We refurbish pipe flanges, valve covers and sealing discs in our own regional workshops, and we build our own equipment. Overlay welding is still done by hand there, so bead height and heat vary from one welder to the next. We need a column and boom welding manipulator with a rotary table. It holds a wire torch upright over the turning work and lays rings and overlays on its upper faces.

Work comes in by crane from above, so the torch must draw back clear of the table. Stations move between workshops with uneven floors, and torch and table must stay in line after a move. The air carries spatter, grinding dust and fume. If power fails or someone presses the emergency stop, the arc must end, nothing may sink, and nothing may restart by itself. Our own fitters do the repairs.

| Item | Target or limit |
|---|---|
| Volume | 30 a year |
| Work on the table | 700 mm across, 300 kg |
| Torch tip above table face | 50 to 900 mm |
| Torch travel | from the table's centre to 800 mm back |
| Sideways trim, by hand | 40 mm each way |
| Weave across the seam | 100 mm in all, up to 33 mm/s |
| Height and reach speeds | 25 and 50 mm/s |
| Table speed | 0.12 to 2.4 rpm, endless |
| Load at the torch | 20 kg |
| Welding current | 550 A, 100% duty |
| Supply | 400 V, three phases |
| Floor under column and turning table | 2.5 x 1.0 m |
| Height | 3.3 m |
| Mass, with desk, power source and gas | 1500 kg |
| Given interfaces | torch barrel 38 mm; 15 kg wire spools, 300 mm across; M10 studs in 12 mm T-slots |

The designer's answer:

**What has to move, and what must not**

The torch needs height, reach, a hand trim and a weave; the work needs rotation. Wire welding puts almost no force on the torch, so the loads are weight: 20 kg at the torch, 300 kg on the table, and the machine's own moving parts. Stiffness matters more than strength.

Torch and table must stay in line after a move, so column and table share one welded base. Two separate stands would be easier to carry, but would need aligning on every new floor. The base is 2080 x 720 mm, of 80 x 100 x 8 tube, on six M16 levelling screws.

**Drawing back for the crane**

A fixed boom with a travelling head has no moving tail, but the boom would always hang over the table, with its rails above the arc. I let the whole boom travel on a saddle instead. Its stroke is 1000 mm between buffers, and the torch withdraws 920 mm from the table's centre before the limit switch trips. The price is a tail that sweeps behind the column.

The wire feeder rides on that tail. With the boom out it partly balances the head; with the boom back it makes the worst case. The moment is then about 0.9 kN m, of which 30 kg of feeder and wire at 1.7 m gives 0.5. The lift blocks stand 310 mm apart, so the couple is 0.9/0.31 = 2.9 kN, or 1.5 kN for each block. Size 30 blocks, rated for about 38 kN, suit that.

The boom is 100 x 140 x 6 tube, I = 7.2 million mm4. Twenty kilograms at the torch, 1394 mm beyond the front block, bends it 196 x 1394³/(3 x 210,000 x 7.2 million) = 0.12 mm. The column is 180 x 180 x 10. While the boom travels 350 mm across an overlay, 1.4 kN shifts the moment by 0.49 kN m. The column's slope changes by 0.00015, and the torch height by about 0.24 mm. The arc tolerates that, under 2% of a 15 mm stick-out; what base and boom add has to be worked out.

**Holding the height**

A chain hoist would need a separate catcher. I use a Tr40 x 7 screw with a bronze nut. Its lead angle of 3.5 degrees is below the friction angle, about 6 degrees, so it holds by itself, and the motor has a spring-applied brake as well. A backup nut runs unloaded 3 mm below the working nut and catches it if its thread wears out. The screw hangs from two taper roller bearings, and a bush at its foot leaves it free to grow with heat.

**Drives**

| Axis | Needed | Available |
|---|---|---|
| Lift | about 190 kg, 1.9 kN | 2.5 N m x 10 x 0.85, screw at 0.35: over 6.5 kN |
| Reach | rail friction and hose drag, a few hundred N | 0.64 N m x 50 x 0.9 / 0.020 m: 1.4 kN |
| Weave | 25 kg reversed at 33 mm/s, under 100 N | 0.32 N m, lead 4, at 0.9: over 400 N |
| Table | bearing drag and inertia, under 50 N m | 65 N m x 5 x 0.95: 300 N m |

The moving masses and drags are estimates, to be weighed and measured. The table drive has far more torque than a level table needs, because it shares its size 50 gearbox case with the lift. Its total ratio is 250 x 5 = 1250, so the motor turns at 150 rpm for the slowest seam and 3000 for the fastest. The boom runs level, so reach needs no brake at work; for moves it needs a lock, which isn't drawn yet.

**Keeping spatter out of the head**

The hand trim is a Tr12 x 3 screw between two size 15 rails, under cloth bellows. The weaver hangs below it as a milled trough with its floor toward the arc. The torch carriage reaches down through a slot, and a 296 mm shutter travels with it and keeps the slot covered.

Three rods and pinch clamps set the torch. With both arm rods fully out it hangs 272 mm from the upright rod. Then 200 N gives 54 N m. At the 5 mm cross hole in the 20 mm spigot that is at most 54,000/452 = 120 MPa, about doubled at the hole's edge to 240; C45 yields at 305. Fatigue from weaving is still to be calculated.

**Turning the work and returning 550 A**

A central shaft in two bearings would need depth, and would fill the middle. A slewing ring carries the tilting load on a wide track and leaves the centre for the welding return. Even with all 3000 N at a radius of 350 mm, the moment is 1.05 kN m, on eight M10 screws on a 396 circle: 4 x 1050/(8 x 0.396) = 1.3 kN each at most, against a usual preload above 20 kN.

Two 400 A brushes on a copper collector share the current, 275 A each, and lead it past the bearing. The table is 794 mm across with four T-slots. A guard ring on its rim closes their outer ends, so each slot has a 28 mm entry for the nuts.

**Making thirty a year**

Thirty sets don't justify casting patterns. Base, column, boom and pedestal are sawn S235 tube and laser-cut plate, welded. Welding warps them, so pads, column foot, cap and rail seats have stock for machining afterwards. The slides are milled from 6061, with both rail seats cut in one holding. Rods, shafts and the round bearing housings are turned C45; the two pinions are hobbed C45 with hardened teeth. Ducts and desk are mostly folded 2 mm sheet. Rails, screws, gearboxes, motors, slewing ring, feeder, torch and power source are bought.

**Leads and stopping**

Leads run from the desk through a floor duct and a slotted trough to a post beside the column. Two cable chains of 90 mm bend radius take them to saddle and boom. Welding return and table leads have separate sleeves. The emergency stop drops a safety relay. This removes torque from all four drives, opens two contactors in series, closes the lift brake and ends the arc. Only the reset button restores it.

**Building and repairing**

The column is lined up and bolted, then its dowel holes are reamed through foot and pad. Screw, gearbox and rails follow, then saddle, boom and head. Laminated shims bring the nut in line with the screw. The pedestal is dowelled in the same way. Pinion, shaft and bearing drop in from above as one unit. The table gearbox stands on a folded bed: unbolt the bed from floor and gearbox, draw it out to the rear, and the gearbox comes down off its shaft with the table in place.

**Check against the brief**

| Target | Verdict |
|---|---|
| Work 700 mm, 300 kg | size met, table 794 mm; load to be tested |
| Tip height 50 to 900 mm | met: 32 to 1049 mm between switches, less what the lift screw's cover takes at the top, at most 149 mm |
| 800 mm back | met: 920 mm |
| Trim 40 mm | met: 50 mm each way |
| Weave 100 mm | met: 110 mm between pins |
| Speeds | met by ratio, motors at 2143 (lift), 1194 (reach), 495 (weave) and 3000 rpm (table); to be tested under load |
| 20 kg at the torch | static strength met at the rods, 240 of 305 MPa; the slides, the grip of the clamps and the sag of the whole chain to be tested |
| 550 A continuous | torch, brushes and return cables are rated for it; the plus cable isn't chosen, and two of 95 mm2 as in the return need a hose bundle thicker than 30 mm; the power source's duty and the heating to be tested |
| 400 V | met at the desk's 16 A plug; the power source must be ordered for it |
| Floor 2.5 x 1.0 m | met: 2.22 x 0.90 m with the table turning |
| Height 3.3 m | met: 2.95 m |
| 1500 kg | 1225 kg estimated; to be weighed |
| Barrel, spool, T-slots | met: 38 mm bore, S 300 hub, 12 mm slots |
| Alignment after a move | to be tested |
| Spatter, dust, fume | missed until lift screw, weaver and rack are covered |
| Stop and power failure | to be tested |
| 30 a year | processes suit it; not costed |

Some weak spots stay open, and two could hurt someone: there the design still misses what it needs. The lift screw has no cover and needs wiping. It turns at up to 214 rpm and can draw in a rag and the hand that holds it, so it must be covered along its whole length before release; the cover may take some of the 149 mm of spare height. Below the nut the saddle runs 5 mm from the screw, which leaves no room for a sleeve. A folding cover in front of the column has to be worked out: above the saddle it must close from 1067 mm to 169, the buffer's 20 and the spare 149; below, it must clear the lift stops; and the gaps beside and through the saddle need closing too. The weaver is open at the top and needs a cover against dust. The torch clamp has no breakaway, so a collision bends something: one must be added, with a switch that stops the drives. The guard ring is unbroken and stands 121 mm above the table face: work is lifted over it, and a low torch must rise before it withdraws; the controller must be made to enforce that. The floor behind the column must stay clear for the feeder and its hose. The tail can crush someone against a wall with 1.4 kN, and briefly 2 kN, so before release a fence must enclose the whole sweep of tail and hose, with a gate switch wired into the safety relay; this costs floor space, and stops the station for each change of spool or of the feeder's settings. Its line has to be worked out, since the spool travels to 1755 mm behind the base and the hose hangs out further; so do an opening for the boom that traps nobody, and a way to move the fence with the station. The model doesn't yet have the covers for lift screw, weaver and rack, the torch's breakaway and its switch, the reach lock, the fence or its gate switch. The column doesn't slew and the table doesn't tilt.

design.py (build123d, millimetres) builds the pieces and their assembly, and ends with product, the parts list, where each made piece names the folder of its shop programs. Part 1 of 6:

FILE: design.py
"""Column and boom welding station: lift, travelling boom, cross slide, weaver and rotary table on one base."""

import math
from functools import cache

from build123d import *


def grid(across, along):
    return [(u, v) for u in across for v in along]


def corners(u, v):
    return grid((-u, u), (-v, v))


def circle(d, count, first=0):
    turns = [math.radians(first + 360 * k / count) for k in range(count)]
    return [(d / 2 * math.cos(a), d / 2 * math.sin(a)) for a in turns]


def row(count, pitch):
    return [(k - (count - 1) / 2) * pitch for k in range(count)]


def shifted(pattern, *centres):
    return [(u + cu, v + cv) for cu, cv in centres for u, v in pattern]


def mirrored(half):
    """A whole outline from its half at positive u."""
    return [*half, *[(-u, v) for u, v in half[::-1]]]


# Metric threads: pitch, clearance hole (ISO 273), head and key of a cap screw (ISO 4762)
PITCH = {3: 0.5, 4: 0.7, 5: 0.8, 6: 1, 8: 1.25, 10: 1.5, 12: 1.75, 16: 2}
CLEAR = {3: 3.4, 4: 4.5, 5: 5.5, 6: 6.6, 8: 9, 10: 11, 12: 13.5, 16: 17.5}
CAP_HEAD = {3: (5.5, 2.5), 4: (7, 3), 5: (8.5, 4), 6: (10, 5), 8: (13, 6), 10: (16, 8)}
SINK = 2.24  # head of an ISO 10642 screw, in diameters
DRILL_POINT = 0.3  # height of a 118 degree point, in diameters
LEAD_IN, SLIP, TIGHT, SNUG = 0.5, 0.03, 0.08, 0.03  # play of a slip fit; interference of the shrunk collector, and of dowels and bushes
BEARING_GRIP, BEARING_PLAY, JOURNAL_GRIP, SMALL_JOURNAL_GRIP = 0.02, 0.02, 0.01, 0.005  # N7 and H7 seats of outer rings; k5 seats of inner rings over and under 10
CLINCH = {4: (5.4, 7.9, 2), 5: (6.4, 8.7, 2), 6: (8.7, 11, 4)}  # self-clinching nuts: hole, body, height
SHEET, SHEET_R = 2, 2
CENTRE_DEPTH = 4  # of a 60 degree centre hole
SEAT_DEPTH, SEAT_R, SEAT_PLAY = 2, 10, 1  # milled seats of rails and runner blocks: depth, corners, room on the side away from the shoulder
NIPPLE_THREAD, GREASE_DUCT = (6, 8), 3

# Base
BASE_W, BASE_FRONT, BASE_REAR = 720, -1830, 250
BEAM_W, BEAM_H, BEAM_WALL, BEAM_R, BEAM_Z = 80, 100, 8, 12, 70
FRAME_TOP = BEAM_Z + BEAM_H / 2
BASE_MID = (BASE_FRONT + BASE_REAR) / 2
SIDE_BEAM_L = BASE_REAR - BASE_FRONT - 2 * BEAM_W
LIFT_HOLE, LIFT_HOLE_Y, VENT = 40, (95, -1520), 8  # for round slings; the machine is lifted with its floor duct and console unbolted
PAD_W, PAD_T, DECK_T = 680, 22, 5  # pads, column foot and cap are faced after welding
DECK = FRAME_TOP + PAD_T
COLUMN_PAD_L, TABLE_PAD_Y = 480, (-1800, -1290)
CROSS_BEAM_Y = (TABLE_PAD_Y[1], BASE_MID, -COLUMN_PAD_L / 2)
LUG_W, LUG_DEPTH, LUG_T, LUG_R = 100, 43, 5, 5
LUG_Y = (BASE_FRONT + LUG_W / 2, BASE_MID, BASE_REAR - LUG_W / 2)
SOLE_T, SOLE_UNDER, JACK_X, JACK_L = 15, 60, 24, 50
SPACER_D, SPACER_L = 20, 45
FRAME_EARTH, HEAD_EARTH, CONSOLE_EARTH, DOOR_EARTH, LID_EARTH = (-1585, BEAM_Z), (-42, 18), (-120, 400), (200, -240), (210, -30)  # earth points
SERRATED_T = 0.6

# Column
COLUMN_X, COLUMN_W, COLUMN_WALL, COLUMN_R = 130, 180, 10, 15
COLUMN_FACE = COLUMN_X - COLUMN_W / 2
FOOT_D, FOOT_T, FOOT_BORE, FOOT_PCD, DOWEL_D = 420, 22, 100, 360, 12
FOOT_BOLTS, FOOT_DOWELS = circle(FOOT_PCD, 8, 22.5), circle(FOOT_PCD, 2, 45)
GUSSET_T, GUSSET = 12, [(0, 0), (112, 0), (112, 15), (14, 300), (0, 300)]
CAP_TOP, CAP_T, CAP_X, CAP_W = 2740, 18, (-70, 230), 230
COLUMN_Z = DECK + FOOT_T
COLUMN_L = CAP_TOP - CAP_T - COLUMN_Z
RIB_T, RIB = 10, [(0, 0), (50, -42), (200, -42), (200, 0)]
STAY_W, STAY_WALL, STAY_R, STAY_X, STAY_Z = 30, 5, 7.5, (185, 445), (925, 2205)

# Profile rails: width, height, pitch, screw, counterbore and its depth; blocks: width, length, height over the seat, gap, holes, their depth
RAIL_30 = dict(w=28, h=26, pitch=80, screw=8, bore=14, deep=12, block_w=60, block_l=98, block_h=45, gap=6, holes=corners(20, 20), thread=10)
RAIL_20 = dict(w=20, h=17.5, pitch=60, screw=5, bore=9.5, deep=8.5, block_w=44, block_l=78, block_h=30, gap=4.6, holes=corners(18, 16), thread=6)
RAIL_15 = dict(w=15, h=10, pitch=40, screw=3, bore=6, deep=4.5, block_w=32, block_l=58.8, block_h=16, gap=4, holes=corners(12.5, 12.5), thread=4)
LIFT_SEAT, BOOM_SEAT = dict(w=40, t=22, shoulder=3), dict(w=30, t=10, shoulder=4)
# The travel of lift and reach ends on buffers on the saddle's edges, clear of the runner blocks; buffers: diameter, height, stud and its length
LIFT_STOP, BOOM_STOP = dict(l=100, w=25, h=70, screws=row(3, 35), ends=(-1,)), dict(l=30, w=20, h=48, screws=row(2, 16), ends=(-1, 1))
LIFT_BUFFER, REACH_BUFFER, BUFFER_PLATE = (25, 20, 8, 12), (16, 15, 6, 10), 2
OVERRUN = 15  # from where a limit switch trips to its stop

# Lift; the screw stands at x = 0, y = 0
BOOM_Z, SADDLE_W, SADDLE_Z = 2300, 510, (-220, 270)
LIFT_RANGE = (-915, CAP_TOP - CAP_T - BOOM_Z - SADDLE_Z[1] - LIFT_BUFFER[1])  # on the lower stops the torch is 17 above the table; the cap is the upper stop
LIFT_RAIL_Y, LIFT_RAIL_L, LIFT_BLOCK_Z = 70, 1500, (-170, 140)
LIFT_STOP_Z = BOOM_Z + SADDLE_Z[0] - LIFT_BUFFER[1] + LIFT_RANGE[0]
LIFT_SCREW_D, LIFT_LEAD, LIFT_RATIO = 40, 7, 10  # Tr40 x 7
TAPER_BEARING, SHAFT_BEARING, SLIDE_BEARING, FIXED_BEARING, FOOT_BUSH = (30, 62, 17.25), (25, 52, 15), (8, 22, 7), (8, 22, 11), (20, 26, 20)  # 30206, 6205, 608, 30/8, ISO 2795
TAPER_RACE, THRUST_SEAL_T = (56, 46), 0.3
THRUST_D, THRUST_FLANGE, THRUST_WEB, THRUST_Z = 76, (104, 17), (54, 12), (-CAP_T, 30)  # the locknut stands free above it
THRUST_SCREWS = circle(90, 4)
THRUST_WEB_Z, THRUST_NIPPLE_Z = 1, 9  # above the cap, which a grease gun's coupler of 15 clears
THRUST_LOW = THRUST_WEB_Z - TAPER_BEARING[2]
THRUST_HIGH = THRUST_LOW + TAPER_BEARING[2] + THRUST_WEB[1]
LOCKNUT_Z = THRUST_HIGH + TAPER_BEARING[2] + THRUST_SEAL_T
STEADY_TOP, STEADY_T, STEADY_W, STEADY_FOOT_T, STEADY_BOSS, STEADY_R, STEADY_BORE, STEADY_SCREW_Y = 1386, 24, 84, 14, 36, 5.5, 22, 31
SHIM_T = 2  # under the steady and the nut housing
COUNTERBORE_8, SPOT_FACE_5 = (15, 9), (10, 3)
NUT_D, NUT_Z, NUT_H, NUT_FLANGE_T = 56, 195, 45, 15
NUT_SCREWS, WING_SCREWS = corners(14, 31), grid((-43, 43), (11, 34))
TONGUE_W, TONGUE_OUT, TONGUE_R, WING_W, WING_END, NUT_BACK = 48, 60, 8.5, 106, 10, (36, 27)
KEY_8, KEY_5 = (8, 7, 4), (5, 5, 3)  # DIN 6885: width, height, depth in the shaft

# Worm gearbox, size 50, the same case on the lift and under the table
WORM_CENTRES, WORM_Z, WORM_BORE, WORM_H, WORM_FOOT_T = 50, 55, 25, 100, 10
WORM_FEET = grid((-50, 50), (-45, 99))
WORM_KEY_Z, WORM_KEY_L = 55, 56
PRESTAGE_X, PRESTAGE_CENTRES = 115, 40
COWL_WAYS = (256, 284)  # for the leads of brake and encoder

# Saddle; its origin is on its inner face, level with the boom's centre
SADDLE_X = COLUMN_FACE - LIFT_SEAT["t"] - RAIL_30["block_h"] + SEAT_DEPTH
SADDLE_T, SADDLE = 20, mirrored([(155, SADDLE_Z[0]), (SADDLE_W / 2, -115), (SADDLE_W / 2, 165), (160, SADDLE_Z[1])])
SADDLE_EYE, SADDLE_EYES = 36, grid((-140, 140), (-185, 230))
SADDLE_WINDOW = (68, 125, NUT_Z + NUT_H)
LIFT_BLOCK_SCREWS = shifted(RAIL_30["holes"], *grid((-LIFT_RAIL_Y, LIFT_RAIL_Y), LIFT_BLOCK_Z))
BOOM_RAIL_Z, BOOM_BLOCK_Y = 55, 211
BOOM_BLOCK_SCREWS = shifted(RAIL_20["holes"], *corners(BOOM_BLOCK_Y, BOOM_RAIL_Z))
LIFT_PAD_Y = (-LIFT_RAIL_Y - RAIL_30["block_w"] / 2, LIFT_RAIL_Y + RAIL_30["block_w"] / 2 + SEAT_PLAY)
LIFT_PADS = [(SADDLE_Z[0] - 3 * SEAT_R, -105), (SADDLE_Z[1] + 3 * SEAT_R, 70)]  # from beyond the edge inward
SWITCH, SWITCH_SCREWS = (50, 26, 30), [(-8, 0), (16, 0)]
LIFT_SWITCH_X, LIFT_SWITCH_Z = 93, (1200, 2490)
REACH_SWITCHES = [(-176, 18), (215, 18)]  # they look through the saddle from either side of the column
CAM_T, CAM_AT, CAM_FOOT_Z = 3, (-125, 0), -160
CAM_Z = (LIFT_SWITCH_Z[0] - BOOM_Z - LIFT_RANGE[0] - OVERRUN, LIFT_SWITCH_Z[1] - BOOM_Z - LIFT_RANGE[1] + OVERRUN)
CAM, CAM_SCREWS = [(0, -34), (0, 0), (84, 0), (84, 30)], [(-22, -120), (-22, 55)]
ARM_W, ARM_T, ARM_L, ARM_Y = 50, 5, 243, -185
ARM_FOOT, ARM_FOOT_T, ARM_SCREWS = ((-22, 74), (-60, 8)), 8, grid((-12, 62), (-46, -8))
HUB_AT, HUB_SIZE, HUB_SCREWS = (-222, 0), (56, 56, 28), [(-18, 0), (18, 0)]

# Boom; its origin is on its centre line, beside the column
REACH_RANGE = (-50, 950)
BOOM_W, BOOM_H, BOOM_WALL, BOOM_R, BOOM_Y = 100, 140, 6, 9, (-1290, 360)
BOOM_X = SADDLE_X - SADDLE_T + SEAT_DEPTH - RAIL_20["block_h"] - BOOM_SEAT["t"] - BOOM_W / 2
BOOM_RAIL_ENDS = (-SADDLE_W / 2 - REACH_BUFFER[1] - REACH_RANGE[1], SADDLE_W / 2 + REACH_BUFFER[1] - REACH_RANGE[0])
BOOM_RAIL_L = BOOM_RAIL_ENDS[1] - BOOM_RAIL_ENDS[0]
RACK_MODULE, RACK_TEETH, RACK_W, RACK_H, RACK_PITCH_Z, BACKLASH = 2, 239, 25, 20, -14, 0.1
RACK_PITCH = math.pi * RACK_MODULE
RACK_L = RACK_TEETH * RACK_PITCH
RACK_SCREWS, COUNTERBORE_5 = [(RACK_L / 2 + s, -10.5) for s in row(12, 125)], (10, 6)
PINION_TEETH, REACH_RATIO = 20, 50
REACH_AT = (135, RACK_PITCH_Z + RACK_MODULE * PINION_TEETH / 2)
RACK_Y = REACH_AT[0] - 212.5 * RACK_PITCH
REACH_SPIGOT, REACH_SHAFT, REACH_FLANGE, REACH_SCREWS = 50, (16, 50), (86, 10), circle(100, 4, 45)  # screwed on from the column's side
REACH_PINION_W, REACH_HUB = 20, (30, 10.5)
STRIP_W, STRIP_T, STRIP_SCREWS = 20, 6, row(5, 320)
STRIP_Y = (REACH_SWITCHES[0][0] - REACH_RANGE[1] + OVERRUN, REACH_SWITCHES[1][0] - REACH_RANGE[0] - OVERRUN)  # each end uncovers its switch
TIP_W, TIP_T, TIP_Z = 124, 15, (-105, 80)
FLANGE_W, FLANGE_H, FLANGE_T, SHELF_FLANGE_T, FLANGE_SCREWS = 130, 210, 12, 15, corners(32, 88)
SHELF_W, SHELF_T, SHELF_LIP, SHELF_Y, SHELF_TOP = 254, 4, 32, (390, 700), 140
BRACE_T, BRACE_X, BRACE = 6, 52, [(0, -70), (260, 105), (260, SHELF_TOP - SHELF_T), (0, SHELF_TOP - SHELF_T)]
INSULATOR_T, FEEDER_Y, FEEDER_SCREWS = 6, 425, grid((-90, 90), (45, 225))
FEEDER_BUSH, FEEDER_BUSH_FLANGE = 12, (24, 5)  # keeps each screw off the shelf
FEEDER_W, FEEDER_L, FEEDER_H, FEEDER_TAIL = 250, 265, 284, 540
FEEDER_SOCKET_Z, TORCH_SOCKET_X, TORCH_SOCKET = 48, -70, (46, 34)
COOLANT_SOCKET_X, COOLANT_SOCKET, COOLANT_HOSE_D = (10, 70), (22, 22), 8  # quick couplings for flow and return
SPOOL_AT, SPOOL_D, SPOOL_W, SPOOL_BORE = (-100, 480, 212), 300, 100, 52  # EN ISO 544 spool S 300
TRAY_T, TRAY_W, TRAY_LEG, TRAY_LIP, TRAY_Y, TRAY_TOP = 3, 120, 36, 20, (-1240, 80), 15
TRAY_SCREWS, TRAY_DROP = [(sum(TRAY_Y) / 2 + s, TRAY_TOP + 22) for s in row(7, 210)], (-132, -1090, 32)
GROMMET_LIP, GROMMET_BARB, GROMMET_T = 4, 1.5, 2
SLEEVE_PLAY, SLEEVE_ROOM, SLEEVE_RIM = 0.2, 2, 3  # of bushes and cable sleeves: where they sit, where they only pass, and their flange

# Cable chains
CHAIN_W, CHAIN_H, CHAIN_WALL, CHAIN_R, CHAIN_PITCH = 60, 30, 1.5, 90, 40
CHAIN_PIVOT, CHAIN_LAP, CHAIN_BARB = 7, 10, 0.7
CHAIN_END_L, CHAIN_TAB, CHAIN_SCREW, CHAIN_SCREW_W = 40, (25, 3), 53, 20
LIFT_CHAIN_Y, LIFT_CHAIN_Z, LIFT_CHAIN_LEGS = -215, 1355, (795, 185)
BOOM_CHAIN_X, BOOM_CHAIN_Y, BOOM_CHAIN_LEGS = -132, 50, (770, 150)
ARM_TOP = TRAY_TOP + 2 * CHAIN_R
ANCHOR_X = SADDLE_X + CHAIN_H + 2 * CHAIN_R
ANCHOR_Z = LIFT_CHAIN_Z + LIFT_CHAIN_LEGS[1] + CHAIN_SCREW
ANCHOR_T, ANCHOR_FOOT, ANCHOR_L, ANCHOR_H, ANCHOR_SCREWS = 5, 50, 160, (-45, 13), [(-32, -31), (-32, -1)]

# Slides; x runs along the screw, z points toward what the carriage bears
SLIDE_RAIL_L, CARRIAGE_L, END_T, END_BORE, SLIDE_DOWEL = 190, 60, 12, 18, (4, 16)
SLIDE_SCREW_D, SLIDE_NUT_D, SLIDE_NUT_T, SLIDE_NUT_SCREWS, PIN_D = 12, 22, 8, [(-16, 0), (16, 0)], 6
CROSS_RANGE, CROSS_LEAD, CROSS_SPAN, CROSS_W, CROSS_BACK_T, CROSS_Z = 50, 3, 266, 120, 12, -45
CROSS_RAIL_Y, CARRIAGE_Z, CARRIAGE_SCREWS, CARRIAGE_COUNTERBORE = 40, (-15, 26), corners(22, 40), (6.5, 14.5)
CROSS_SEAT_Z = CARRIAGE_Z[0] - RAIL_15["block_h"]
CROSS_END_Z = (CROSS_SEAT_Z + SEAT_DEPTH, CARRIAGE_Z[1])
CROSS_MOUNT, CROSS_END_SCREW_Y, CROSS_DOWEL_Y = corners(52, 22), 54, 20
CLOTH, FLANKS, FOLD, BELLOWS_FRAME = 0.8, 20, 8, 12  # 189 of cloth for 151 at the end of the travel
COLLAR_D, COLLAR_W = 24, 11
HANDWHEEL_D, HANDWHEEL_X, HANDWHEEL_L = 84, 150, 30
HANGER_T, HANGER_DROP, HANGER_SCREWS = 30, 105, corners(20, 8)
WEAVE_RANGE, WEAVE_LEAD, WEAVE_SPAN, WEAVE_W, WEAVE_H, WEAVE_WALL, WEAVE_Y = 55, 4, 200, 120, (-22, 28), 10, -1405
WEAVE_RAIL_Y, WEAVE_CARRIAGE_T, KEEL_W, WEAVE_SLOT, WEAVE_SLOT_R, WEAVE_PIN_Z = 33, 21.5, 32, 186, 9, -4
WEAVE_SEAT_Z = WEAVE_H[1] - WEAVE_WALL + SEAT_DEPTH
WEAVE_BLOCK_Z, KEEL_Z, WALL_Y = WEAVE_SEAT_Z - RAIL_15["block_h"], WEAVE_H[1] + SEAT_PLAY, (WEAVE_W - WEAVE_WALL) / 2
WEAVE_END_SCREWS, WEAVE_DOWELS = grid((-WALL_Y, WALL_Y), (-14, 20)), grid((-WALL_Y, WALL_Y), [8])
SHUTTER = (WEAVE_SLOT + 2 * WEAVE_RANGE, 50)  # keeps the slot shut against spatter over the whole travel
BRIDGE_L, BRIDGE_T, BRIDGE_SCREWS = 110, 15, corners(WALL_Y, 40)
LANTERN_W, LANTERN_L, LANTERN_BORE, LANTERN_WINDOW, LANTERN_SCREWS = 44, 45, 30, 13, circle(46, 4, 45)  # 40 mm servo flange
FIXED_OUT, LANTERN_WEB, WEAVE_LOCKNUT, COUPLING_X, COUPLING_BORES = 2, 3, (14, 6.5), 10, (6, 8)  # the fixed bearing stands out of its plate as the lantern's pilot
LANTERN_GAP = 0.2  # the lantern stands clear of the plate, so that its screws clamp the bearing's outer ring
CROSS_Y = BOOM_Y[0] - TIP_T - CROSS_BACK_T + CROSS_END_Z[0]
HANGER_Y = CROSS_Y - CARRIAGE_Z[1] - HANGER_T / 2
WEAVE_Z = CROSS_Z - HANGER_DROP - BRIDGE_T + WEAVE_H[0]

# Torch and its rods
DROP_D, DROP_L, DROP_FLANGE, DROP_SCREWS, SPIGOT_D, SPIGOT_L = 32, 112, (64, 8), corners(22, 10), 20, 19
SPRING_PIN_D = 5
ARM_ROD_D, CROSS_ROD_L, TORCH_ROD_L, CLAMP_OFFSET = 25, 228, 180, 158
CLAMP_W, CLAMP_Z, CLAMP_CORNER, CLAMP_PINCH_Z, SLIT = 40, (-32, 42), 5, -21, 2
HOLDER_X, HOLDER_W, HOLDER_H, HOLDER_PINCH_X = (-42, 72), 50, 36, -30
TORCH_D, TORCH_X, TORCH_Y, TORCH_DROP = 38, -25, -1555, 296
NECK_D, NECK_COLLAR, NECK_COLLAR_Z = 26, (34, 16), (44, 80)  # the nozzle's insulator and its nut, above the tip

# Pedestal and table; their origin is on the table's axis
TABLE_Y = -1540
PEDESTAL_W, PEDESTAL_L, PEDESTAL_H, PEDESTAL_T, PEDESTAL_FLOOR_T = 504, 470, 474, 20, 15
PEDESTAL_INSIDE = PEDESTAL_W - 2 * PEDESTAL_T
PEDESTAL_BOLTS, PEDESTAL_DOWELS = corners(192, 203), [(-192, 100), (-192, -100)]
LEAD_WAY, LEAD_SLEEVE, RETURN_WAYS, RETURN_SLEEVE = (185, 150), (40, 34), [(160, 65), (205, 25)], (25, 20)  # sleeved ways for the table's leads and, apart from them, the welding return
PORTHOLE, PORTHOLES = 70, [(-152, 400), (152, 400)]
ARCH_T, ARCH_Y, ARCH = 10, 215, mirrored([(100, -52), (207, -153), (PEDESTAL_INSIDE / 2, -153), (PEDESTAL_INSIDE / 2, 0)])
SILL_W, SILL_H, SILL_T, SILL_Y, SILL_HOLE = 400, 95, 10, -165, 25
BED_T, BED_H, BED_X, BED_L = 8, 120, (-132, 80), 130
BED_FOOT, BED_SCREWS = 40, grid((BED_X[0] - 24, BED_X[1] + 24), (-40, 40))
BED_TOP = PEDESTAL_FLOOR_T + BED_H
TABLE_MODULE, RING_TEETH, TABLE_RATIOS = 3, 100, (25, 10)
PINION_ANGLE = -36  # a whole number of teeth on ring and pinion
(PINION_AT,) = circle(TABLE_MODULE * (RING_TEETH - PINION_TEETH), 1, PINION_ANGLE)
RING_D, RING_RACE, RING_H, RING_STEP = 424, 366, 50, 10
RING_SEAT, TABLE_SEAT, PILOT_PLAY = (360, 3), (290, 2), 0.1  # milled rings that seat and centre the slewing bearing: inner diameter, depth
RING_Z, TABLE_GAP = PEDESTAL_H - RING_SEAT[1], RING_H + RING_STEP - RING_SEAT[1] - TABLE_SEAT[1]
OUTER_BOLTS, INNER_BOLTS = circle(396, 8, 22.5), circle(336, 12)
TOP_BORE = 90
HOME_AT, HOME_SCREWS, HOME_D, HOME_GAP, HOME_PIN_OUT = (-70, 10), [(-36, 0), (-14, 0)], 12, 2, 28  # inside the slewing ring
HOUSING_D, HOUSING_FLANGE, HOUSING_H, HOUSING_BORE, HOUSING_SCREWS = 64, (100, 5), PEDESTAL_T - RING_SEAT[1], 44, circle(82, 4, 45)
SHAFT_D, TABLE_PINION_W, TABLE_HUB, TABLE_KEY_L, RETAINER, SUPPORT = 30, 30, (42, 12), 32, (36, 3), (35, 2)
SHAFT_SHOULDER = RING_Z + HOUSING_FLANGE[1] - SHAFT_BEARING[2] - BED_TOP - WORM_FOOT_T
SHAFT_L = SHAFT_SHOULDER + SHAFT_BEARING[2] + SUPPORT[1] + TABLE_HUB[1] + TABLE_PINION_W - LEAD_IN
SHAFT_KEYS = [(WORM_KEY_Z - WORM_FOOT_T, WORM_KEY_L), (SHAFT_L - 22, TABLE_KEY_L)]
TABLE_D, TABLE_T, TABLE_BORE = 794, 29, 40
TABLE_Z = DECK + PEDESTAL_H + TABLE_GAP
TABLE_RINGS, TABLE_GROOVE = range(200, 701, 100), (5, 2)
SLOT_NECK, SLOT_W, SLOT_H, SLOT_DEPTH, SLOT_FROM, SLOT_ENTRY, SLOT_ANGLE = 12, 20, 8, 20, 122, 28, 45  # DIN 650 T-slot 12; the entry passes a DIN 508 nut, 25.5 across corners
SPINDLE_FLANGE, SPINDLE_D, SPINDLE_BORE, SPINDLE_SCREWS = (100, 12), 50, 28, circle(74, 6)
COLLECTOR_D, COLLECTOR_BORE, COLLECTOR_Z = 80, 46, (-155, -105)
BRUSH_FACE, BRUSH_SCREWS = (40, 45), [(-36, 80), (36, 80)]
GUARD_T, GUARD_H, GUARD_SCREWS, GATE_ANGLE = 3, 150, 6, 198
GATE_W, GATE_DEPTH, GATE_PLATE = 150, 24, (96, 76, 10)
GUARD_R, GUARD_GAP = TABLE_D / 2 + 0.2, 20  # the gap in degrees

# Cable ducts
DUCT_W, DUCT_D, DUCT_LIP, DUCT_LID_W, DUCT_LAP = 100, 60, 18, 92, 25
DUCT_X, DUCT_Y = BASE_W / 2 + SPACER_L, -COLUMN_W / 2 - STAY_W - DUCT_W / 2
DUCT_SLOT, DUCT_SLOT_PITCH, DUCT_SLOT_FROM, DUCT_SCREW_Y, DUCT_SCREW_END = (34, 14), 50, 70, 39, 90
FOOT_TEE_L, FOOT_TEE_H, FOOT_TEE_KNEE = 150, 160, 110
TEE_Z, TEE_H, TEE_R, TEE_MOUTH, TEE_OUT = 1638, 172, 100, 62, 150
ELBOW_Z, ELBOW_H, ELBOW_KNEE, ELBOW_OUT = 2600, 188, 96, 135
FLOOR_DUCT_Y = -1655
LOWER_DUCT = (BEAM_Z + FOOT_TEE_H - DUCT_LAP, TEE_Z - TEE_H + DUCT_LAP)
UPPER_DUCT = (TEE_Z + TEE_H - DUCT_LAP, ELBOW_Z + DUCT_LAP)
SIDE_DUCT = (DUCT_Y - FOOT_TEE_L + DUCT_LAP, FLOOR_DUCT_Y + DUCT_D / 2 + 3)
SIDE_DUCT_SCREW_Y = (-500, -1300)
FLOOR_LID_LIP, FLOOR_DUCT_NOSE, FLOOR_WINDOW = 18, 10, (44, 56)
DUCT_FLANGE, DUCT_FLANGE_T, DUCT_FLANGE_SCREWS, DUCT_WINDOW = (96, (-60, 82)), 3, [(-32, 68), (32, 68)], (48, 84)

# Console; its origin is on the floor, under the middle of its back
CONSOLE_AT = (1200, -1375, 0)
CONSOLE_W, CONSOLE_D, CONSOLE_H, CONSOLE_SLOPE, DESK_L, NOSE_H, CHIN_Z = 600, 345, 1160, 18.5, 485, 50, 850
PLINTH_W, PLINTH_Y, PLINTH_H, PLINTH_T, PLINTH_R, PLINTH_TOP_T = 560, (-340, -10), 225, 3, 8, 6
PLINTH_SCREWS, CONSOLE_WAY = grid((-245, 245), (-300, -70)), ((-220, -60), (-230, -90))
FLOOR_DUCT_L = CONSOLE_AT[0] - PLINTH_W / 2 - DUCT_FLANGE_T - DUCT_X
DOOR_W, DOOR_H, DOOR_DEPTH, DOOR_Z, DOORWAY = 576, 604, 18, 540, (490, 550)
HINGE_Z, HINGE_FRAME_X, HINGE_DOOR_X, LOCK_X = (-182, 182), 257, 228, -264
DOOR_GAP, DOOR_PIVOT, DOOR_SWING, HINGE_SCREW_Z = 6, (280, -8), 105, (-14, 14)
LOCK_NOTCH, CAM_REACH = ((-279, -230), (-18, 40)), 28
DOOR_SEAL, LID_SEAL = (10, 8), (10, 3)  # foam, width and free thickness; squeezed by a quarter and a third
LID_LIP, LID_LIFT, LID_NOSE, LID_PLAY, LID_SCREWS = 24, 2, 8, 0.75, [(-60, -11), (-430, -11)]
LID_W = CONSOLE_W + 2 * (LID_PLAY + SHEET)
LID_WASHER = (14, 1)  # rubber; it fills the lid's play and seals the screw
GRIP, GRIP_R, GRIP_X, GRIP_SCREW_X, PULL_W = (232, 24, 20), 4, 180, 90, 124
PANEL, PANEL_Y, PANEL_RIM = (444, 310), -207, 15
PANEL_SCREWS = corners(PANEL[0] / 2 - 7, PANEL[1] / 2 - 7)
SCREEN_AT, SCREEN_CUT, SCREEN_SCREWS = (-118, 52), (132, 108), [(-74, 0), (74, 0)]
BUTTON_HOLE = 22.5  # IEC 60947-5-1
STOP_BUTTON, RED_LAMP, GREEN_LAMP = [(65, 22)], [(150, 22)], [(180, 95)]
PUSH_BUTTONS = [(-178, -110), (-92, -110), (20, -110), (105, -110), (180, -110)]
RESET_BUTTON = [(180, -45)]
KNOBS = [(-160, -58), (-62, -58), (70, -45), (15, 80), (105, 95)]
ISOLATOR_AT = (-92, 838)
GEAR_PLATE_W, GEAR_PLATE_T, GEAR_PLATE_Z, GEAR_PLATE_DEPTH = 500, 4, (315, 830), 25
FAN_AT, FAN_D, FAN_SCREWS = (130, 960), 114, corners(52.5, 52.5)  # the fan blows in through a filter and keeps the cabinet above the shop's pressure
OUTLET_AT, FILTER_W, FILTER_H, FILTER_MAT, GRILLE_SLOT, GRILLE = (-130, 305), 140, 20, (118, 12), 6, row(11, 9)  # the air leaves through a second filter
MAINS_AT, GLAND_D = (200, 260), 20  # M20 x 1.5
# Control gear: x and z on the gear plate, width, height, depth
CONTROL_GEAR = {
    "Lift inverter": (-200, 710, 75, 160, 140), "Reach drive": (-115, 710, 50, 160, 150), "Weave drive": (-45, 710, 50, 160, 150), "Table drive": (25, 710, 50, 160, 150),
    "Supply": (110, 710, 60, 130, 110), "Mains filter": (195, 710, 55, 160, 65), "Controller": (-45, 510, 130, 100, 80), "Safety relay": (40, 510, 25, 100, 115),
    "Contactor": (132, 510, 45, 80, 90), "Second contactor": (82, 510, 45, 80, 90), "Breaker": (195, 510, 54, 90, 75), "Terminal strip": (45, 360, 240, 50, 45), "Inlet terminals": (200, 360, 50, 50, 45)}
BOARD, BOARD_T, BOARD_AT, BOARD_HOLES, STANDOFF_L, STANDOFF_HOLE = (96, 72), 1.6, (-180, 510), corners(43, 31), 12, 4.2
BOARD_SOCKETS = grid(row(4, 20), [-28])

# Power source and gas; the origin is on the floor, under the middle of the case's back
SOURCE_AT = (960, -5, 0)
SOURCE_L, SOURCE_W, SOURCE_Z, SOURCE_BROW = 635, 440, (215, 1000), (570, 805)
BOTTLE_X, BOTTLE_D, BOTTLE_Z, BOTTLE_H = -222, 219, 190, 1245
HOSE_WAY = (-45, 105, 72)
CRADLE_X, CRADLE_T, CYLINDER_CHAIN_D, CHAIN_EYE_R = -135, 32, 5, 9  # chain and eyes

# ---------------------------------------------------------------- features
CUT = Mode.SUBTRACT
WAYS = {"+X": (1, 0, 0), "-X": (-1, 0, 0), "+Y": (0, 1, 0), "-Y": (0, -1, 0), "+Z": (0, 0, 1), "-Z": (0, 0, -1)}
PLANES = {"X": Plane.YZ, "Y": Plane.XZ, "Z": Plane.XY}
HANGING = (Align.CENTER, Align.CENTER, Align.MAX)


def span(size, middle=0):
    return middle - size / 2, middle + size / 2


def point(axis, level, spot):
    u, v = spot
    return {"X": (level, u, v), "Y": (u, level, v), "Z": (u, v, level)}[axis]


def face(way, level, pattern=((0, 0),)):
    """Places on the face that looks this way, each with its z pointing out of the metal."""
    return [Plane(point(way[1], level, spot), z_dir=WAYS[way]).location for spot in pattern]


def block(x, y, z, mode=Mode.ADD):
    with Locations((sum(x) / 2, sum(y) / 2, sum(z) / 2)):
        Box(abs(x[1] - x[0]), abs(y[1] - y[0]), abs(z[1] - z[0]), mode=mode)


def barrel(axis, d, ends, pattern=((0, 0),), mode=Mode.ADD):
    with Locations(*face("+" + axis, max(ends), pattern)):
        Cylinder(d / 2, abs(ends[1] - ends[0]), align=HANGING, mode=mode)


def prism(axis, sketch, ends, mode=Mode.ADD):
    place = Pos(point(axis, min(ends), (0, 0))) * PLANES[axis].location
    extrude(place * sketch, abs(ends[1] - ends[0]), dir=WAYS["+" + axis], mode=mode)


def outline(points, radius=0):
    with BuildSketch() as sketch:
        Polygon(*points, align=None)
        if radius:
            fillet(sketch.vertices(), radius)
    return sketch.sketch


def panel(u, v, radius=0):
    return outline([(u[0], v[0]), (u[1], v[0]), (u[1], v[1]), (u[0], v[1])], radius)


def slots(size, pattern):
    with BuildSketch() as sketch:
        with Locations(*pattern):
            SlotOverall(*size)
    return sketch.sketch


def tube(w, h, wall, radius):
    with BuildSketch() as sketch:
        RectangleRounded(w, h, radius)
        RectangleRounded(w - 2 * wall, h - 2 * wall, radius - wall, mode=CUT)
    return sketch.sketch


def strip(points, t=SHEET, radius=SHEET_R):
    """The section of bent sheet: the points run along one face, and the metal lies to their left."""
    near = [Vector(p) for p in points]
    normals = [(b - a).normalized().rotate(Axis.Z, 90) for a, b in zip(near, near[1:])]
    beside = [normals[0], *normals, normals[-1]]
    far = [p + (m + n) * (t / (1 + m.dot(n))) for p, m, n in zip(near, beside, beside[1:])]
    with BuildSketch() as sketch:
        Polygon(*near, *far[::-1], align=None)
        for p, q, m, n in zip(near[1:], far[1:], normals, normals[1:]):
            outer, inner = (p, q) if m.cross(n).Z > 0 else (q, p)
            fillet(sketch.vertices().sort_by_distance(inner)[0], radius)
            fillet(sketch.vertices().sort_by_distance(outer)[0], radius + t)
    return sketch.sketch


def channel(across, back, edge, t=SHEET, radius=SHEET_R):
    """A U with its outer back at one level and its two edges at another."""
    left, right = across if edge > back else across[::-1]
    return strip([(left, edge), (left, back), (right, back), (right, edge)], t, radius)


def pan(x, y, top, lip):
    """A lid or door: a sheet with four edges folded down. They meet at the corners, which are sealed with filler before painting."""
    bend, ear = SHEET + SHEET_R, SHEET + 0.2
    prism("Y", channel(x, top, top - lip), (y[0] + bend, y[1] - bend))
    prism("X", channel(y, top, top - lip), (x[0] + bend, x[1] - bend))
    for k, inward in enumerate((SHEET, -SHEET)):
        block((x[k], x[k] + inward), (y[0] + ear, y[1] - ear), (top - lip, top - bend))
        block((x[0] + ear, x[1] - ear), (y[k], y[k] + inward), (top - lip, top - bend))


def turned(profile, axis="Z", at=(0, 0), mode=Mode.ADD):
    """Revolves a profile of (diameter, length) points."""
    place = face("+" + axis, 0, [at])[0]
    revolve(place * Plane.XZ.location * outline([(d / 2, z) for d, z in profile]), Axis(place.position, WAYS["+" + axis]), mode=mode)


def stepped(*steps, lead=LEAD_IN):
    """The outside of a shaft from its (diameter, from, to) steps, with both ends chamfered."""
    points = [p for d, a, b in steps for p in ((d, a), (d, b))]
    (d0, z0), (d1, z1) = points[0], points[-1]
    return [(d0 - 2 * lead, z0), (d0, z0 + lead), *points[1:-1], (d1, z1 - lead), (d1 - 2 * lead, z1)]


def bored(*steps):
    """The inside of a ring from its (diameter, from, to) steps, with both mouths chamfered."""
    points = [p for d, a, b in steps for p in ((d, a), (d, b))]
    (d0, z0), (d1, z1) = points[0], points[-1]
    return [(d0 + 2 * LEAD_IN, z0), (d0, z0 + LEAD_IN), *points[1:-1], (d1, z1 - LEAD_IN), (d1 + 2 * LEAD_IN, z1)]


def shaft(profile, axis="Z", at=(0, 0), mode=Mode.ADD):
    turned([(0, profile[0][1]), *profile, (0, profile[-1][1])], axis, at, mode)


def drill(places, d, depth):
    with Locations(*places):
        Cylinder(d / 2, depth, align=HANGING, mode=CUT)


def cut_profile(places, profile):
    with BuildPart() as tool:
        shaft(profile)
    with Locations(*places):
        add(tool.part, mode=CUT)


def blind(places, d, depth):
    cut_profile(places, [(d, 0), (d, -depth), (0.01, -depth - DRILL_POINT * d)])


def tap_blind(places, size, depth):
    core, bottom = round(size - PITCH[size], 1), depth + 2.5 * PITCH[size]
    cut_profile(places, [(size, 0), (size, -depth), (core, -depth), (core, -bottom), (0.01, -bottom - DRILL_POINT * core)])


def centre_hole(places):
    cut_profile(places, [(2 * CENTRE_DEPTH * math.tan(math.pi / 6), 0), (0.01, -CENTRE_DEPTH)])


def countersink(places, size, depth):
    cut_profile(places, [(SINK * size, 0), (CLEAR[size], (CLEAR[size] - SINK * size) / 2), (CLEAR[size], -depth)])


def counterbore(places, size, recess, depth):
    drill(places, CLEAR[size], depth)
    drill(places, *recess)


def grease_way(places, depth):
    """A thread for a grease nipple, and the duct behind it."""
    tap_blind(places, *NIPPLE_THREAD)
    drill(places, GREASE_DUCT, depth)


def ring_groove(outside, inside, ends):
    turned([(inside, ends[0]), (outside, ends[0]), (outside, ends[1]), (inside, ends[1])], mode=CUT)


def teeth(module, count, tip, root, thicker):
    """Involute teeth of 20 degrees between two radii, one of them on +x; thicker is added at the pitch circle."""
    pitch, pressure = module * count / 2, math.radians(20)
    base = pitch * math.cos(pressure)
    involute = lambda a: math.tan(a) - a
    half = lambda r: (math.pi * module / 2 + thicker) / (2 * pitch) + involute(pressure) - involute(math.acos(min(base / r, 1)))
    start, steps = max(base, root), 4 if count < 40 else 1
    flank = sorted({root, *(start + (tip - start) * k / steps for k in range(steps + 1))})
    tooth = [(r, -half(r)) for r in flank] + [(r, half(r)) for r in flank[::-1]]
    return outline([(r * math.cos(a + 2 * math.pi * k / count), r * math.sin(a + 2 * math.pi * k / count)) for k in range(count) for r, a in tooth])


def keyway_top(bore, key):
    return bore / 2 + key[1] - key[2] + 0.3


def keyseat(key, d, middle, length, mode=CUT, height=None):
    """A round-ended seat on the +x side of a shaft along z."""
    with BuildSketch() as sketch:
        with Locations((0, middle)):
            SlotOverall(length, key[0], rotation=90)
    prism("X", sketch.sketch, (d / 2 - key[2], d / 2 - key[2] + (height or key[1])), mode)


# ---------------------------------------------------------------- standard parts
BUTTON_HEAD = {4: (7.6, 2.2, 2.5), 5: (9.5, 2.75, 3), 6: (10.5, 3.3, 4), 8: (14, 4.4, 5)}
HEXAGON = {5: (8, 3.5, 4.7), 16: (24, 10, 14.8)}
WASHER = {8: (8.4, 16, 1.6), 16: (17, 30, 3)}


def hexagon(flats):
    return outline(circle(flats / math.cos(math.pi / 6), 6))


@cache
def standard(name):
    """A fastener, by its name in the standard."""
    kind, sizes = name.split()
    d, *rest = [int(s) for s in sizes.lstrip("M").split("x")]
    length = rest[0] if rest else 0
    shank = [(d - 1, -length), (d, -length + 0.5)]
    with BuildPart() as part:
        if kind == "ISO4762":
            head, key = CAP_HEAD[d]
            shaft([*shank, (d, 0), (head, 0), (head, 0.9 * d), (head - 0.2 * d, d)])
            prism("Z", hexagon(key), (0.45 * d, d), CUT)
        elif kind == "ISO7380":
            head, high, key = BUTTON_HEAD[d]
            shaft([*shank, (d, 0), (head, 0), (head, 0.2 * high), (0.8 * head, 0.65 * high), (1.3 * key, high)])
            prism("Z", hexagon(key), (0.35 * high, high), CUT)
        elif kind == "ISO10642":
            shaft([*shank, (d, (d - SINK * d) / 2), (SINK * d, 0)])
            prism("Z", hexagon(BUTTON_HEAD[d][2]), (-0.4 * d, 0), CUT)
        elif kind == "ISO4026":
            shaft([*shank, (d, 0)])
            prism("Z", hexagon(d / 2), (-0.4 * d, 0), CUT)
        elif kind == "ISO4017":
            shaft([*shank, (d, 0)])
            prism("Z", hexagon(HEXAGON[d][0]), (0, HEXAGON[d][1]))
        elif kind == "ISO4032":
            prism("Z", hexagon(HEXAGON[d][0]), (0, HEXAGON[d][2]))
            barrel("Z", d, (0, HEXAGON[d][2]), mode=CUT)
        elif kind == "ISO7089":
            bore, outside, t = WASHER[d]
            turned([(bore, 0), (outside, 0), (outside, t), (bore, t)])
        elif kind == "ISO2338":
            shaft(stepped((d, 0, length), lead=d / 10))
        elif kind == "CLINCH":
            hole, body, high = CLINCH[d]
            turned([(d, -0.9), (hole, -0.9), (hole, 0), (body, 0), (body, high), (d, high)])
        elif kind == "STUD":
            shaft([(d, 0), (d, length - 0.6), (d - 1.2, length)])
        elif kind == "STANDOFF":
            turned([(d, 0), (4.2, 0), (4.2, length), (d, length)])
    return part.part


def bearing_ring(size, inner):
    bore, outside, width = size
    split = bore + 0.38 * (outside - bore)
    a, b = (bore, split) if inner else (split + 0.2, outside)
    with BuildPart() as part:
        turned([(a, 0), (b, 0), (b, width), (a, width)])
    return part.part


def make_grease_nipple():
    with BuildPart() as part:
        shaft([(5, -5.5), (NIPPLE_THREAD[0], -5), (NIPPLE_THREAD[0], 0)])  # DIN 71412 A
        prism("Z", hexagon(7), (0, 3))
        shaft([(5, 3), (4.5, 5), (6.5, 6.5), (6.5, 7.5), (4, 10)])
    return part.part


def sleeve(outside, bore, length, rim=None):
    """A flanged sleeve that hangs from z = 0."""
    flange_d, flange_t = rim or (outside + 2 * SLEEVE_RIM, SLEEVE_RIM)
    with BuildPart() as part:
        turned([*stepped((outside, -length, 0), (flange_d, 0, flange_t)), *bored((bore, -length, flange_t))[::-1]])
    return part.part


def parallel_key(key, d, length):
    with BuildPart() as part:
        keyseat(key, d, 0, length, Mode.ADD)
    return part.part


# ---------------------------------------------------------------- base
def beam_section():
    return tube(BEAM_W, BEAM_H, BEAM_WALL, BEAM_R)


def make_left_beam():
    with BuildPart() as part:
        prism("Y", beam_section(), span(SIDE_BEAM_L))
        barrel("X", LIFT_HOLE, span(BEAM_W), [(y - BASE_MID, 0) for y in LIFT_HOLE_Y], CUT)
    return part.part


def make_right_beam():
    with BuildPart() as part:
        add(make_left_beam())
        drill(face("+X", BEAM_W / 2, [(y - BASE_MID, 0) for y in (*SIDE_DUCT_SCREW_Y, FLOOR_DUCT_Y)]), 8, BEAM_WALL)
        drill(face("+X", BEAM_W / 2, [(FRAME_EARTH[0] - BASE_MID, 0)]), 5, BEAM_WALL)
        drill(face("+X", BEAM_W / 2, [(TABLE_Y + LEAD_WAY[1] - BASE_MID, 0)]), LEAD_SLEEVE[0] + SLEEVE_PLAY, BEAM_W)
    return part.part


def short_beam(length):
    with BuildPart() as part:
        prism("X", beam_section(), span(length))
        drill(face("-Z", -BEAM_H / 2), CLEAR[VENT], BEAM_WALL)  # vent
    return part.part


def make_end_beam():
    return short_beam(BASE_W)


def make_cross_beam():
    return short_beam(BASE_W - 2 * BEAM_W)


def make_lug():
    with BuildPart() as part:
        prism("Z", strip([(LUG_DEPTH, LUG_W / 2), (0, LUG_W / 2), (0, -LUG_W / 2), (LUG_DEPTH, -LUG_W / 2)], LUG_T, LUG_R), span(BEAM_H))
    return part.part


def make_sole():
    with BuildPart() as part:
        prism("Z", panel((-SOLE_UNDER, LUG_DEPTH), span(LUG_W), 3), (-SOLE_T, 0))
        drill(face("+Z", 0, [(JACK_X, 0)]), 16, SOLE_T)
    return part.part


def make_column_pad():
    with BuildPart() as part:
        prism("Z", panel(span(PAD_W, -COLUMN_X), span(COLUMN_PAD_L), 3), (-PAD_T, 0))
        drill(face("+Z", 0, FOOT_BOLTS), 16, PAD_T)
        drill(face("+Z", 0, FOOT_DOWELS), DOWEL_D - SNUG, PAD_T)
    return part.part


def cable_ways(level, depth, play):
    drill(face("+Z", level, [LEAD_WAY]), LEAD_SLEEVE[0] + play, depth)
    drill(face("+Z", level, RETURN_WAYS), RETURN_SLEEVE[0] + play, depth)


def make_table_pad():
    with BuildPart() as part:
        prism("Z", panel(span(PAD_W), [y - TABLE_Y for y in TABLE_PAD_Y], 3), (-PAD_T, 0))
        drill(face("+Z", 0, PEDESTAL_BOLTS), 16, PAD_T)
        drill(face("+Z", 0, PEDESTAL_DOWELS), DOWEL_D - SNUG, PAD_T)
        cable_ways(0, PAD_T, SLEEVE_ROOM)
    return part.part


def make_beam_sleeve():
    return sleeve(*LEAD_SLEEVE, BEAM_W + SPACER_L + SHEET + SLEEVE_RIM)


def make_lead_sleeve():
    return sleeve(*LEAD_SLEEVE, PEDESTAL_FLOOR_T + PAD_T + SLEEVE_RIM)


def make_return_sleeve():
    return sleeve(*RETURN_SLEEVE, PEDESTAL_FLOOR_T + PAD_T + SLEEVE_RIM)


def make_deck():
    with BuildPart() as part:
        prism("Z", panel(span(PAD_W), span(CROSS_BEAM_Y[2] - CROSS_BEAM_Y[0]), 3), (0, DECK_T))
    return part.part


def make_earth_washer():
    with BuildPart() as part:
        turned([(5.3, 0), (10, 0), (10, SERRATED_T), (5.3, SERRATED_T)])
    return part.part


def spacer_profile():
    return stepped((SPACER_D, 0, SPACER_L)), [(CLEAR[8], 0), (CLEAR[8], SPACER_L)]


def lathe_piece(outside, inside=None):
    """Adds a turned body from its outer and inner profile."""
    if inside:
        turned([*outside, *inside[::-1]])
    else:
        shaft(outside)


def make_spacer():
    with BuildPart() as part:
        lathe_piece(*spacer_profile())
    return part.part


# ---------------------------------------------------------------- column
def make_column():
    half = COLUMN_W / 2
    with BuildPart() as part:
        prism("Z", tube(COLUMN_W, COLUMN_W, COLUMN_WALL, COLUMN_R), (0, COLUMN_L))
        drill(face("-X", -half, grid((-STEADY_SCREW_Y, STEADY_SCREW_Y), [STEADY_TOP - STEADY_T / 2 - COLUMN_Z])), 8, COLUMN_WALL)
        drill(face("-Y", -half, shifted(SWITCH_SCREWS, *[(LIFT_SWITCH_X - COLUMN_X, z - COLUMN_Z) for z in LIFT_SWITCH_Z])), 4, COLUMN_WALL)
        drill(face("-Y", -half, shifted(ANCHOR_SCREWS, (ANCHOR_X - COLUMN_X, ANCHOR_Z - COLUMN_Z))), 6, COLUMN_WALL)
    return part.part


def make_column_foot():
    with BuildPart() as part:
        barrel("Z", FOOT_D, (0, FOOT_T))
        drill(face("+Z", FOOT_T), FOOT_BORE, FOOT_T)
        drill(face("+Z", FOOT_T, FOOT_BOLTS), CLEAR[16], FOOT_T)
        drill(face("+Z", FOOT_T, FOOT_DOWELS), DOWEL_D + SLIP, FOOT_T)
    return part.part


def make_gusset():
    with BuildPart() as part:
        prism("Y", outline(GUSSET), span(GUSSET_T))
    return part.part


def make_cap():
    with BuildPart() as part:
        prism("Z", panel(CAP_X, span(CAP_W), 8), (-CAP_T, 0))
        cut_profile(face("+Z", 0), [(THRUST_D + 2 * LEAD_IN, 0), (THRUST_D, -LEAD_IN), (THRUST_D, -CAP_T)])
        tap_blind(face("+Z", 0, THRUST_SCREWS), 6, 10)
        drill(face("+Z", 0, WORM_FEET), 8, CAP_T)
    return part.part


def make_cap_rib():
    with BuildPart() as part:
        prism("Y", outline(RIB), span(RIB_T))
    return part.part


def make_stay():
    with BuildPart() as part:
        prism("X", tube(STAY_W, STAY_W, STAY_WALL, STAY_R), (0, STAY_X[1] - STAY_X[0]))
        drill(face("-Y", -STAY_W / 2, [(DUCT_X + DUCT_D / 2 - STAY_X[0], 0)]), 5, STAY_WALL)
    return part.part


# Rails, seats and stops run along x, with the seat at z = 0 and its shoulder toward -y
def rail_holes(rail, length):
    return grid(row(math.ceil(length / rail["pitch"]), rail["pitch"]), [0])


def stop_places(length, stop):
    return [(side * (length + stop["l"]) / 2, 0) for side in stop["ends"]]


def stop_holes(stop):
    return grid(stop["screws"], [0])


def rail_seat(rail, seat, length, stop):
    ends = [side * (length / 2 + stop["l"] * (side in stop["ends"]) + 2) for side in (-1, 1)]
    with BuildPart() as part:
        block(ends, span(seat["w"]), (-seat["t"], seat["shoulder"]))
        block(ends, (-rail["w"] / 2, seat["w"] / 2), (0, seat["shoulder"]), CUT)
        drill(face("+Z", 0, rail_holes(rail, length) + shifted(stop_holes(stop), *stop_places(length, stop))), rail["screw"], seat["t"])
    return part.part


def make_lift_seat():
    return rail_seat(RAIL_30, LIFT_SEAT, LIFT_RAIL_L, LIFT_STOP)


def make_boom_seat():
    return rail_seat(RAIL_20, BOOM_SEAT, BOOM_RAIL_L, BOOM_STOP)


def rail_section(rail, play=0):
    w, h = rail["w"] / 2 + play, rail["h"]
    return outline(mirrored([(w, 0), (w, 0.3 * h), (0.72 * w, 0.45 * h), (0.72 * w, 0.6 * h), (w, 0.75 * h), (w, h + play)]))


def profile_rail(rail, length):
    with BuildPart() as part:
        prism("X", rail_section(rail), span(length))
        counterbore(face("+Z", rail["h"], rail_holes(rail, length)), rail["screw"], (rail["bore"], rail["deep"]), rail["h"])
    return part.part


def runner(rail):
    with BuildPart() as part:
        block(span(0.72 * rail["block_l"]), span(rail["block_w"]), (rail["gap"], rail["block_h"]))
        block(span(rail["block_l"]), span(rail["block_w"] - 1), (rail["gap"], rail["block_h"] - 1))  # end caps and wipers
        prism("X", rail_section(rail, 0.05), span(rail["block_l"]), CUT)
        drill(face("+Z", rail["block_h"], rail["holes"]), rail["screw"], rail["thread"])
    return part.part


def make_lift_rail():
    return profile_rail(RAIL_30, LIFT_RAIL_L)


def make_boom_rail():
    return profile_rail(RAIL_20, BOOM_RAIL_L)


def make_lift_runner():
    return runner(RAIL_30)

def make_boom_runner():
    return runner(RAIL_20)


def rail_stop(rail, stop):
    with BuildPart() as part:
        block(span(stop["l"]), span(stop["w"]), (0, stop["h"]))
        drill(face("+Z", stop["h"], stop_holes(stop)), CLEAR[rail["screw"]], stop["h"])
    return part.part


def make_lift_stop():
    return rail_stop(RAIL_30, LIFT_STOP)


def make_boom_stop():
    return rail_stop(RAIL_20, BOOM_STOP)


def buffer_pad(size):
    d, height = size[:2]
    with BuildPart() as part:
        shaft([(d, BUFFER_PLATE), (d, height - 2), (d - 4, height)])
    return part.part


def buffer_stud(size):
    d, _, stud, length = size
    with BuildPart() as part:
        shaft([(stud - 1, -length), (stud, 0.5 - length), (stud, 0), (d, 0), (d, BUFFER_PLATE)])
    return part.part


def make_lift_buffer():
    return buffer_pad(LIFT_BUFFER)


def make_lift_buffer_stud():
    return buffer_stud(LIFT_BUFFER)


def make_reach_buffer():
    return buffer_pad(REACH_BUFFER)


def make_reach_buffer_stud():
    return buffer_stud(REACH_BUFFER)


# ---------------------------------------------------------------- lift drive
THRUST_NIPPLE = [Rot(0, 0, 135) * place for place in face("+X", THRUST_FLANGE[0] / 2, [(0, THRUST_NIPPLE_Z)])]
NUT_NIPPLE = face("-X", -TONGUE_OUT, [(0, NUT_H / 2)])


def thrust_housing_profile():
    (low, high), seat = THRUST_Z, TAPER_BEARING[1] - BEARING_GRIP
    outside = stepped((THRUST_D - SLIP, low, 0), (THRUST_FLANGE[0], 0, THRUST_FLANGE[1]), (THRUST_D, THRUST_FLANGE[1], high))
    return outside, bored((seat, low, THRUST_HIGH - THRUST_WEB[1]), (THRUST_WEB[0], THRUST_HIGH - THRUST_WEB[1], THRUST_HIGH), (seat, THRUST_HIGH, high))


def make_thrust_housing():
    with BuildPart() as part:
        lathe_piece(*thrust_housing_profile())
        drill(face("+Z", THRUST_FLANGE[1], THRUST_SCREWS), CLEAR[6], THRUST_FLANGE[1])
        grease_way(THRUST_NIPPLE, THRUST_FLANGE[0] / 2)
    return part.part


def make_thrust_cone():
    """With its rollers; the large end is at z = 0."""
    (bore, _, width), (large, small) = TAPER_BEARING, TAPER_RACE
    with BuildPart() as part:
        turned([(bore, 0), (large, 0), (small, width), (bore, width)])
    return part.part


def make_thrust_cup():
    (_, outside, width), (large, small) = TAPER_BEARING, TAPER_RACE
    with BuildPart() as part:
        turned([(large + 0.1, 0), (outside, 0), (outside, width), (small + 0.1, width)])
    return part.part


def make_thrust_seal():
    """Clamped with the cone; its lip runs on the face of the cup, and keeps the grease in and the dust out."""
    t, bore = THRUST_SEAL_T, TAPER_BEARING[0] + 0.1
    with BuildPart() as part:
        turned([(bore, 0), (46, 0), (50, -1.2), (60 - 2 * t, -1.2), (60 - 2 * t, 0), (60, 0), (60, -1.2 - t), (50, -1.2 - t), (46, -t), (bore, -t)])
    return part.part


def make_locknut():
    with BuildPart() as part:
        turned([(30, 0), (38, 0), (45, 2), (45, 7), (30, 7)])  # DIN 981 KM6
        with PolarLocations(22.5, 4):
            Box(4, 5, 14, mode=CUT)
    return part.part


def make_lift_screw():
    foot, shoulder, collar = STEADY_TOP - CAP_TOP, THRUST_LOW - THRUST_SEAL_T, LOCKNUT_Z + 10
    with BuildPart() as part:
        shaft(stepped((FOOT_BUSH[0] - 2 * SLIP, foot - FOOT_BUSH[2] - 1, foot + 4), (LIFT_SCREW_D, foot + 4, shoulder - 3), (38, shoulder - 3, shoulder),
                      (TAPER_BEARING[0] + JOURNAL_GRIP, shoulder, collar - 11), (TAPER_BEARING[0], collar - 11, collar),
                      (WORM_BORE - SLIP, collar, SPACER_L + WORM_H - 4)))
        keyseat(KEY_8, WORM_BORE, SPACER_L + WORM_KEY_Z, WORM_KEY_L)
    return part.part


def make_lift_nut():
    with BuildPart() as part:
        barrel("Z", NUT_D - SLIP, (0, NUT_H))
        barrel("Z", NUT_D + 4, (-NUT_FLANGE_T, 0))
        block(span(46), span(76), (-NUT_FLANGE_T, 0))
        barrel("Z", LIFT_SCREW_D + 0.1, (-NUT_FLANGE_T, NUT_H), mode=CUT)
        drill(face("+Z", 0, NUT_SCREWS), CLEAR[6], NUT_FLANGE_T)
        drill(face("-Z", -NUT_FLANGE_T, circle(48, 2)), 4, 10)
        drill(NUT_NIPPLE, GREASE_DUCT, TONGUE_OUT)
    return part.part


def make_backup_nut():
    """Runs unloaded 3 mm under the working nut, whose flange drives it by two pins."""
    with BuildPart() as part:
        barrel("Z", NUT_D, (-43, -3))
        barrel("Z", 4, (-3, 6), circle(48, 2))
        barrel("Z", LIFT_SCREW_D + 0.1, (-43, -3), mode=CUT)
    return part.part


def make_nut_housing():
    half = [(-TONGUE_OUT, TONGUE_W / 2), (SADDLE_X, TONGUE_W / 2), (SADDLE_X, WING_W / 2), (WING_END, WING_W / 2), NUT_BACK]
    with BuildPart() as part:
        prism("Z", outline([*half, *[(x, -y) for x, y in half[::-1]]]), (0, NUT_H))
        fillet([e for e in part.edges().filter_by(Axis.Z) if abs(abs(e.center().Y) - TONGUE_W / 2) < 0.1], TONGUE_R)
        cut_profile(face("-Z", 0), [(NUT_D + 2 * LEAD_IN, 0), (NUT_D, -LEAD_IN), (NUT_D, -NUT_H)])
        tap_blind(face("-Z", 0, NUT_SCREWS), 6, 12)
        tap_blind(face("-X", SADDLE_X, WING_SCREWS), 8, 12)
        grease_way(NUT_NIPPLE, TONGUE_OUT)
    return part.part


def make_nut_shim():
    """Its slot lets it be drawn out upward from behind the loosened screws."""
    y, top = WING_SCREWS[-1]
    with BuildPart() as part:
        block((SADDLE_X - SHIM_T, SADDLE_X), span(WING_W - 2 * y), (0, NUT_H))
        block((SADDLE_X - SHIM_T, SADDLE_X), span(CLEAR[8]), (0, top), CUT)
        barrel("X", CLEAR[8], (SADDLE_X - SHIM_T, SADDLE_X), [(0, top)], CUT)
    return part.part


STEADY_FOOT_X, STEADY_SCREWS = COLUMN_FACE - SHIM_T - STEADY_FOOT_T, grid((-STEADY_SCREW_Y, STEADY_SCREW_Y), [-STEADY_T / 2])


def make_steady():
    """The screw's foot slides in its bush, so that the screw can grow with heat. The boss is narrower than the screw, and leaves no ledge where the saddle passes."""
    with BuildPart() as part:
        barrel("Z", STEADY_BOSS, (-STEADY_T, 0))
        block((0, STEADY_FOOT_X), span(STEADY_BOSS), (-STEADY_T, 0))
        prism("Z", panel((STEADY_FOOT_X, COLUMN_FACE - SHIM_T), span(STEADY_W), 2), (-STEADY_T, 0))
        fillet([e for e in part.edges().filter_by(Axis.Z) if abs(e.center().X - STEADY_FOOT_X) < 0.1 and abs(e.center().Y) < STEADY_SCREW_Y], STEADY_R)
        seat, deep = FOOT_BUSH[1] - SNUG, FOOT_BUSH[2]
        cut_profile(face("+Z", 0), [(seat + 2 * LEAD_IN, 0), (seat, -LEAD_IN), (seat, -deep), (STEADY_BORE, -deep), (STEADY_BORE, -STEADY_T)])
        drill(face("-X", STEADY_FOOT_X, STEADY_SCREWS), CLEAR[8], STEADY_FOOT_T)
    return part.part


def make_steady_shim():
    with BuildPart() as part:
        block((COLUMN_FACE - SHIM_T, COLUMN_FACE), span(STEADY_W), (-STEADY_T, 0))
        drill(face("+X", COLUMN_FACE, STEADY_SCREWS), CLEAR[8], SHIM_T)
    return part.part


def make_steady_bush():
    bore, outside, length = FOOT_BUSH
    with BuildPart() as part:
        turned([*stepped((outside, -length, 0)), *bored((bore, -length, 0))[::-1]])
    return part.part


def make_worm_key():
    return parallel_key(KEY_8, WORM_BORE, WORM_KEY_L)


WORM = [(WORM_CENTRES, WORM_Z)]
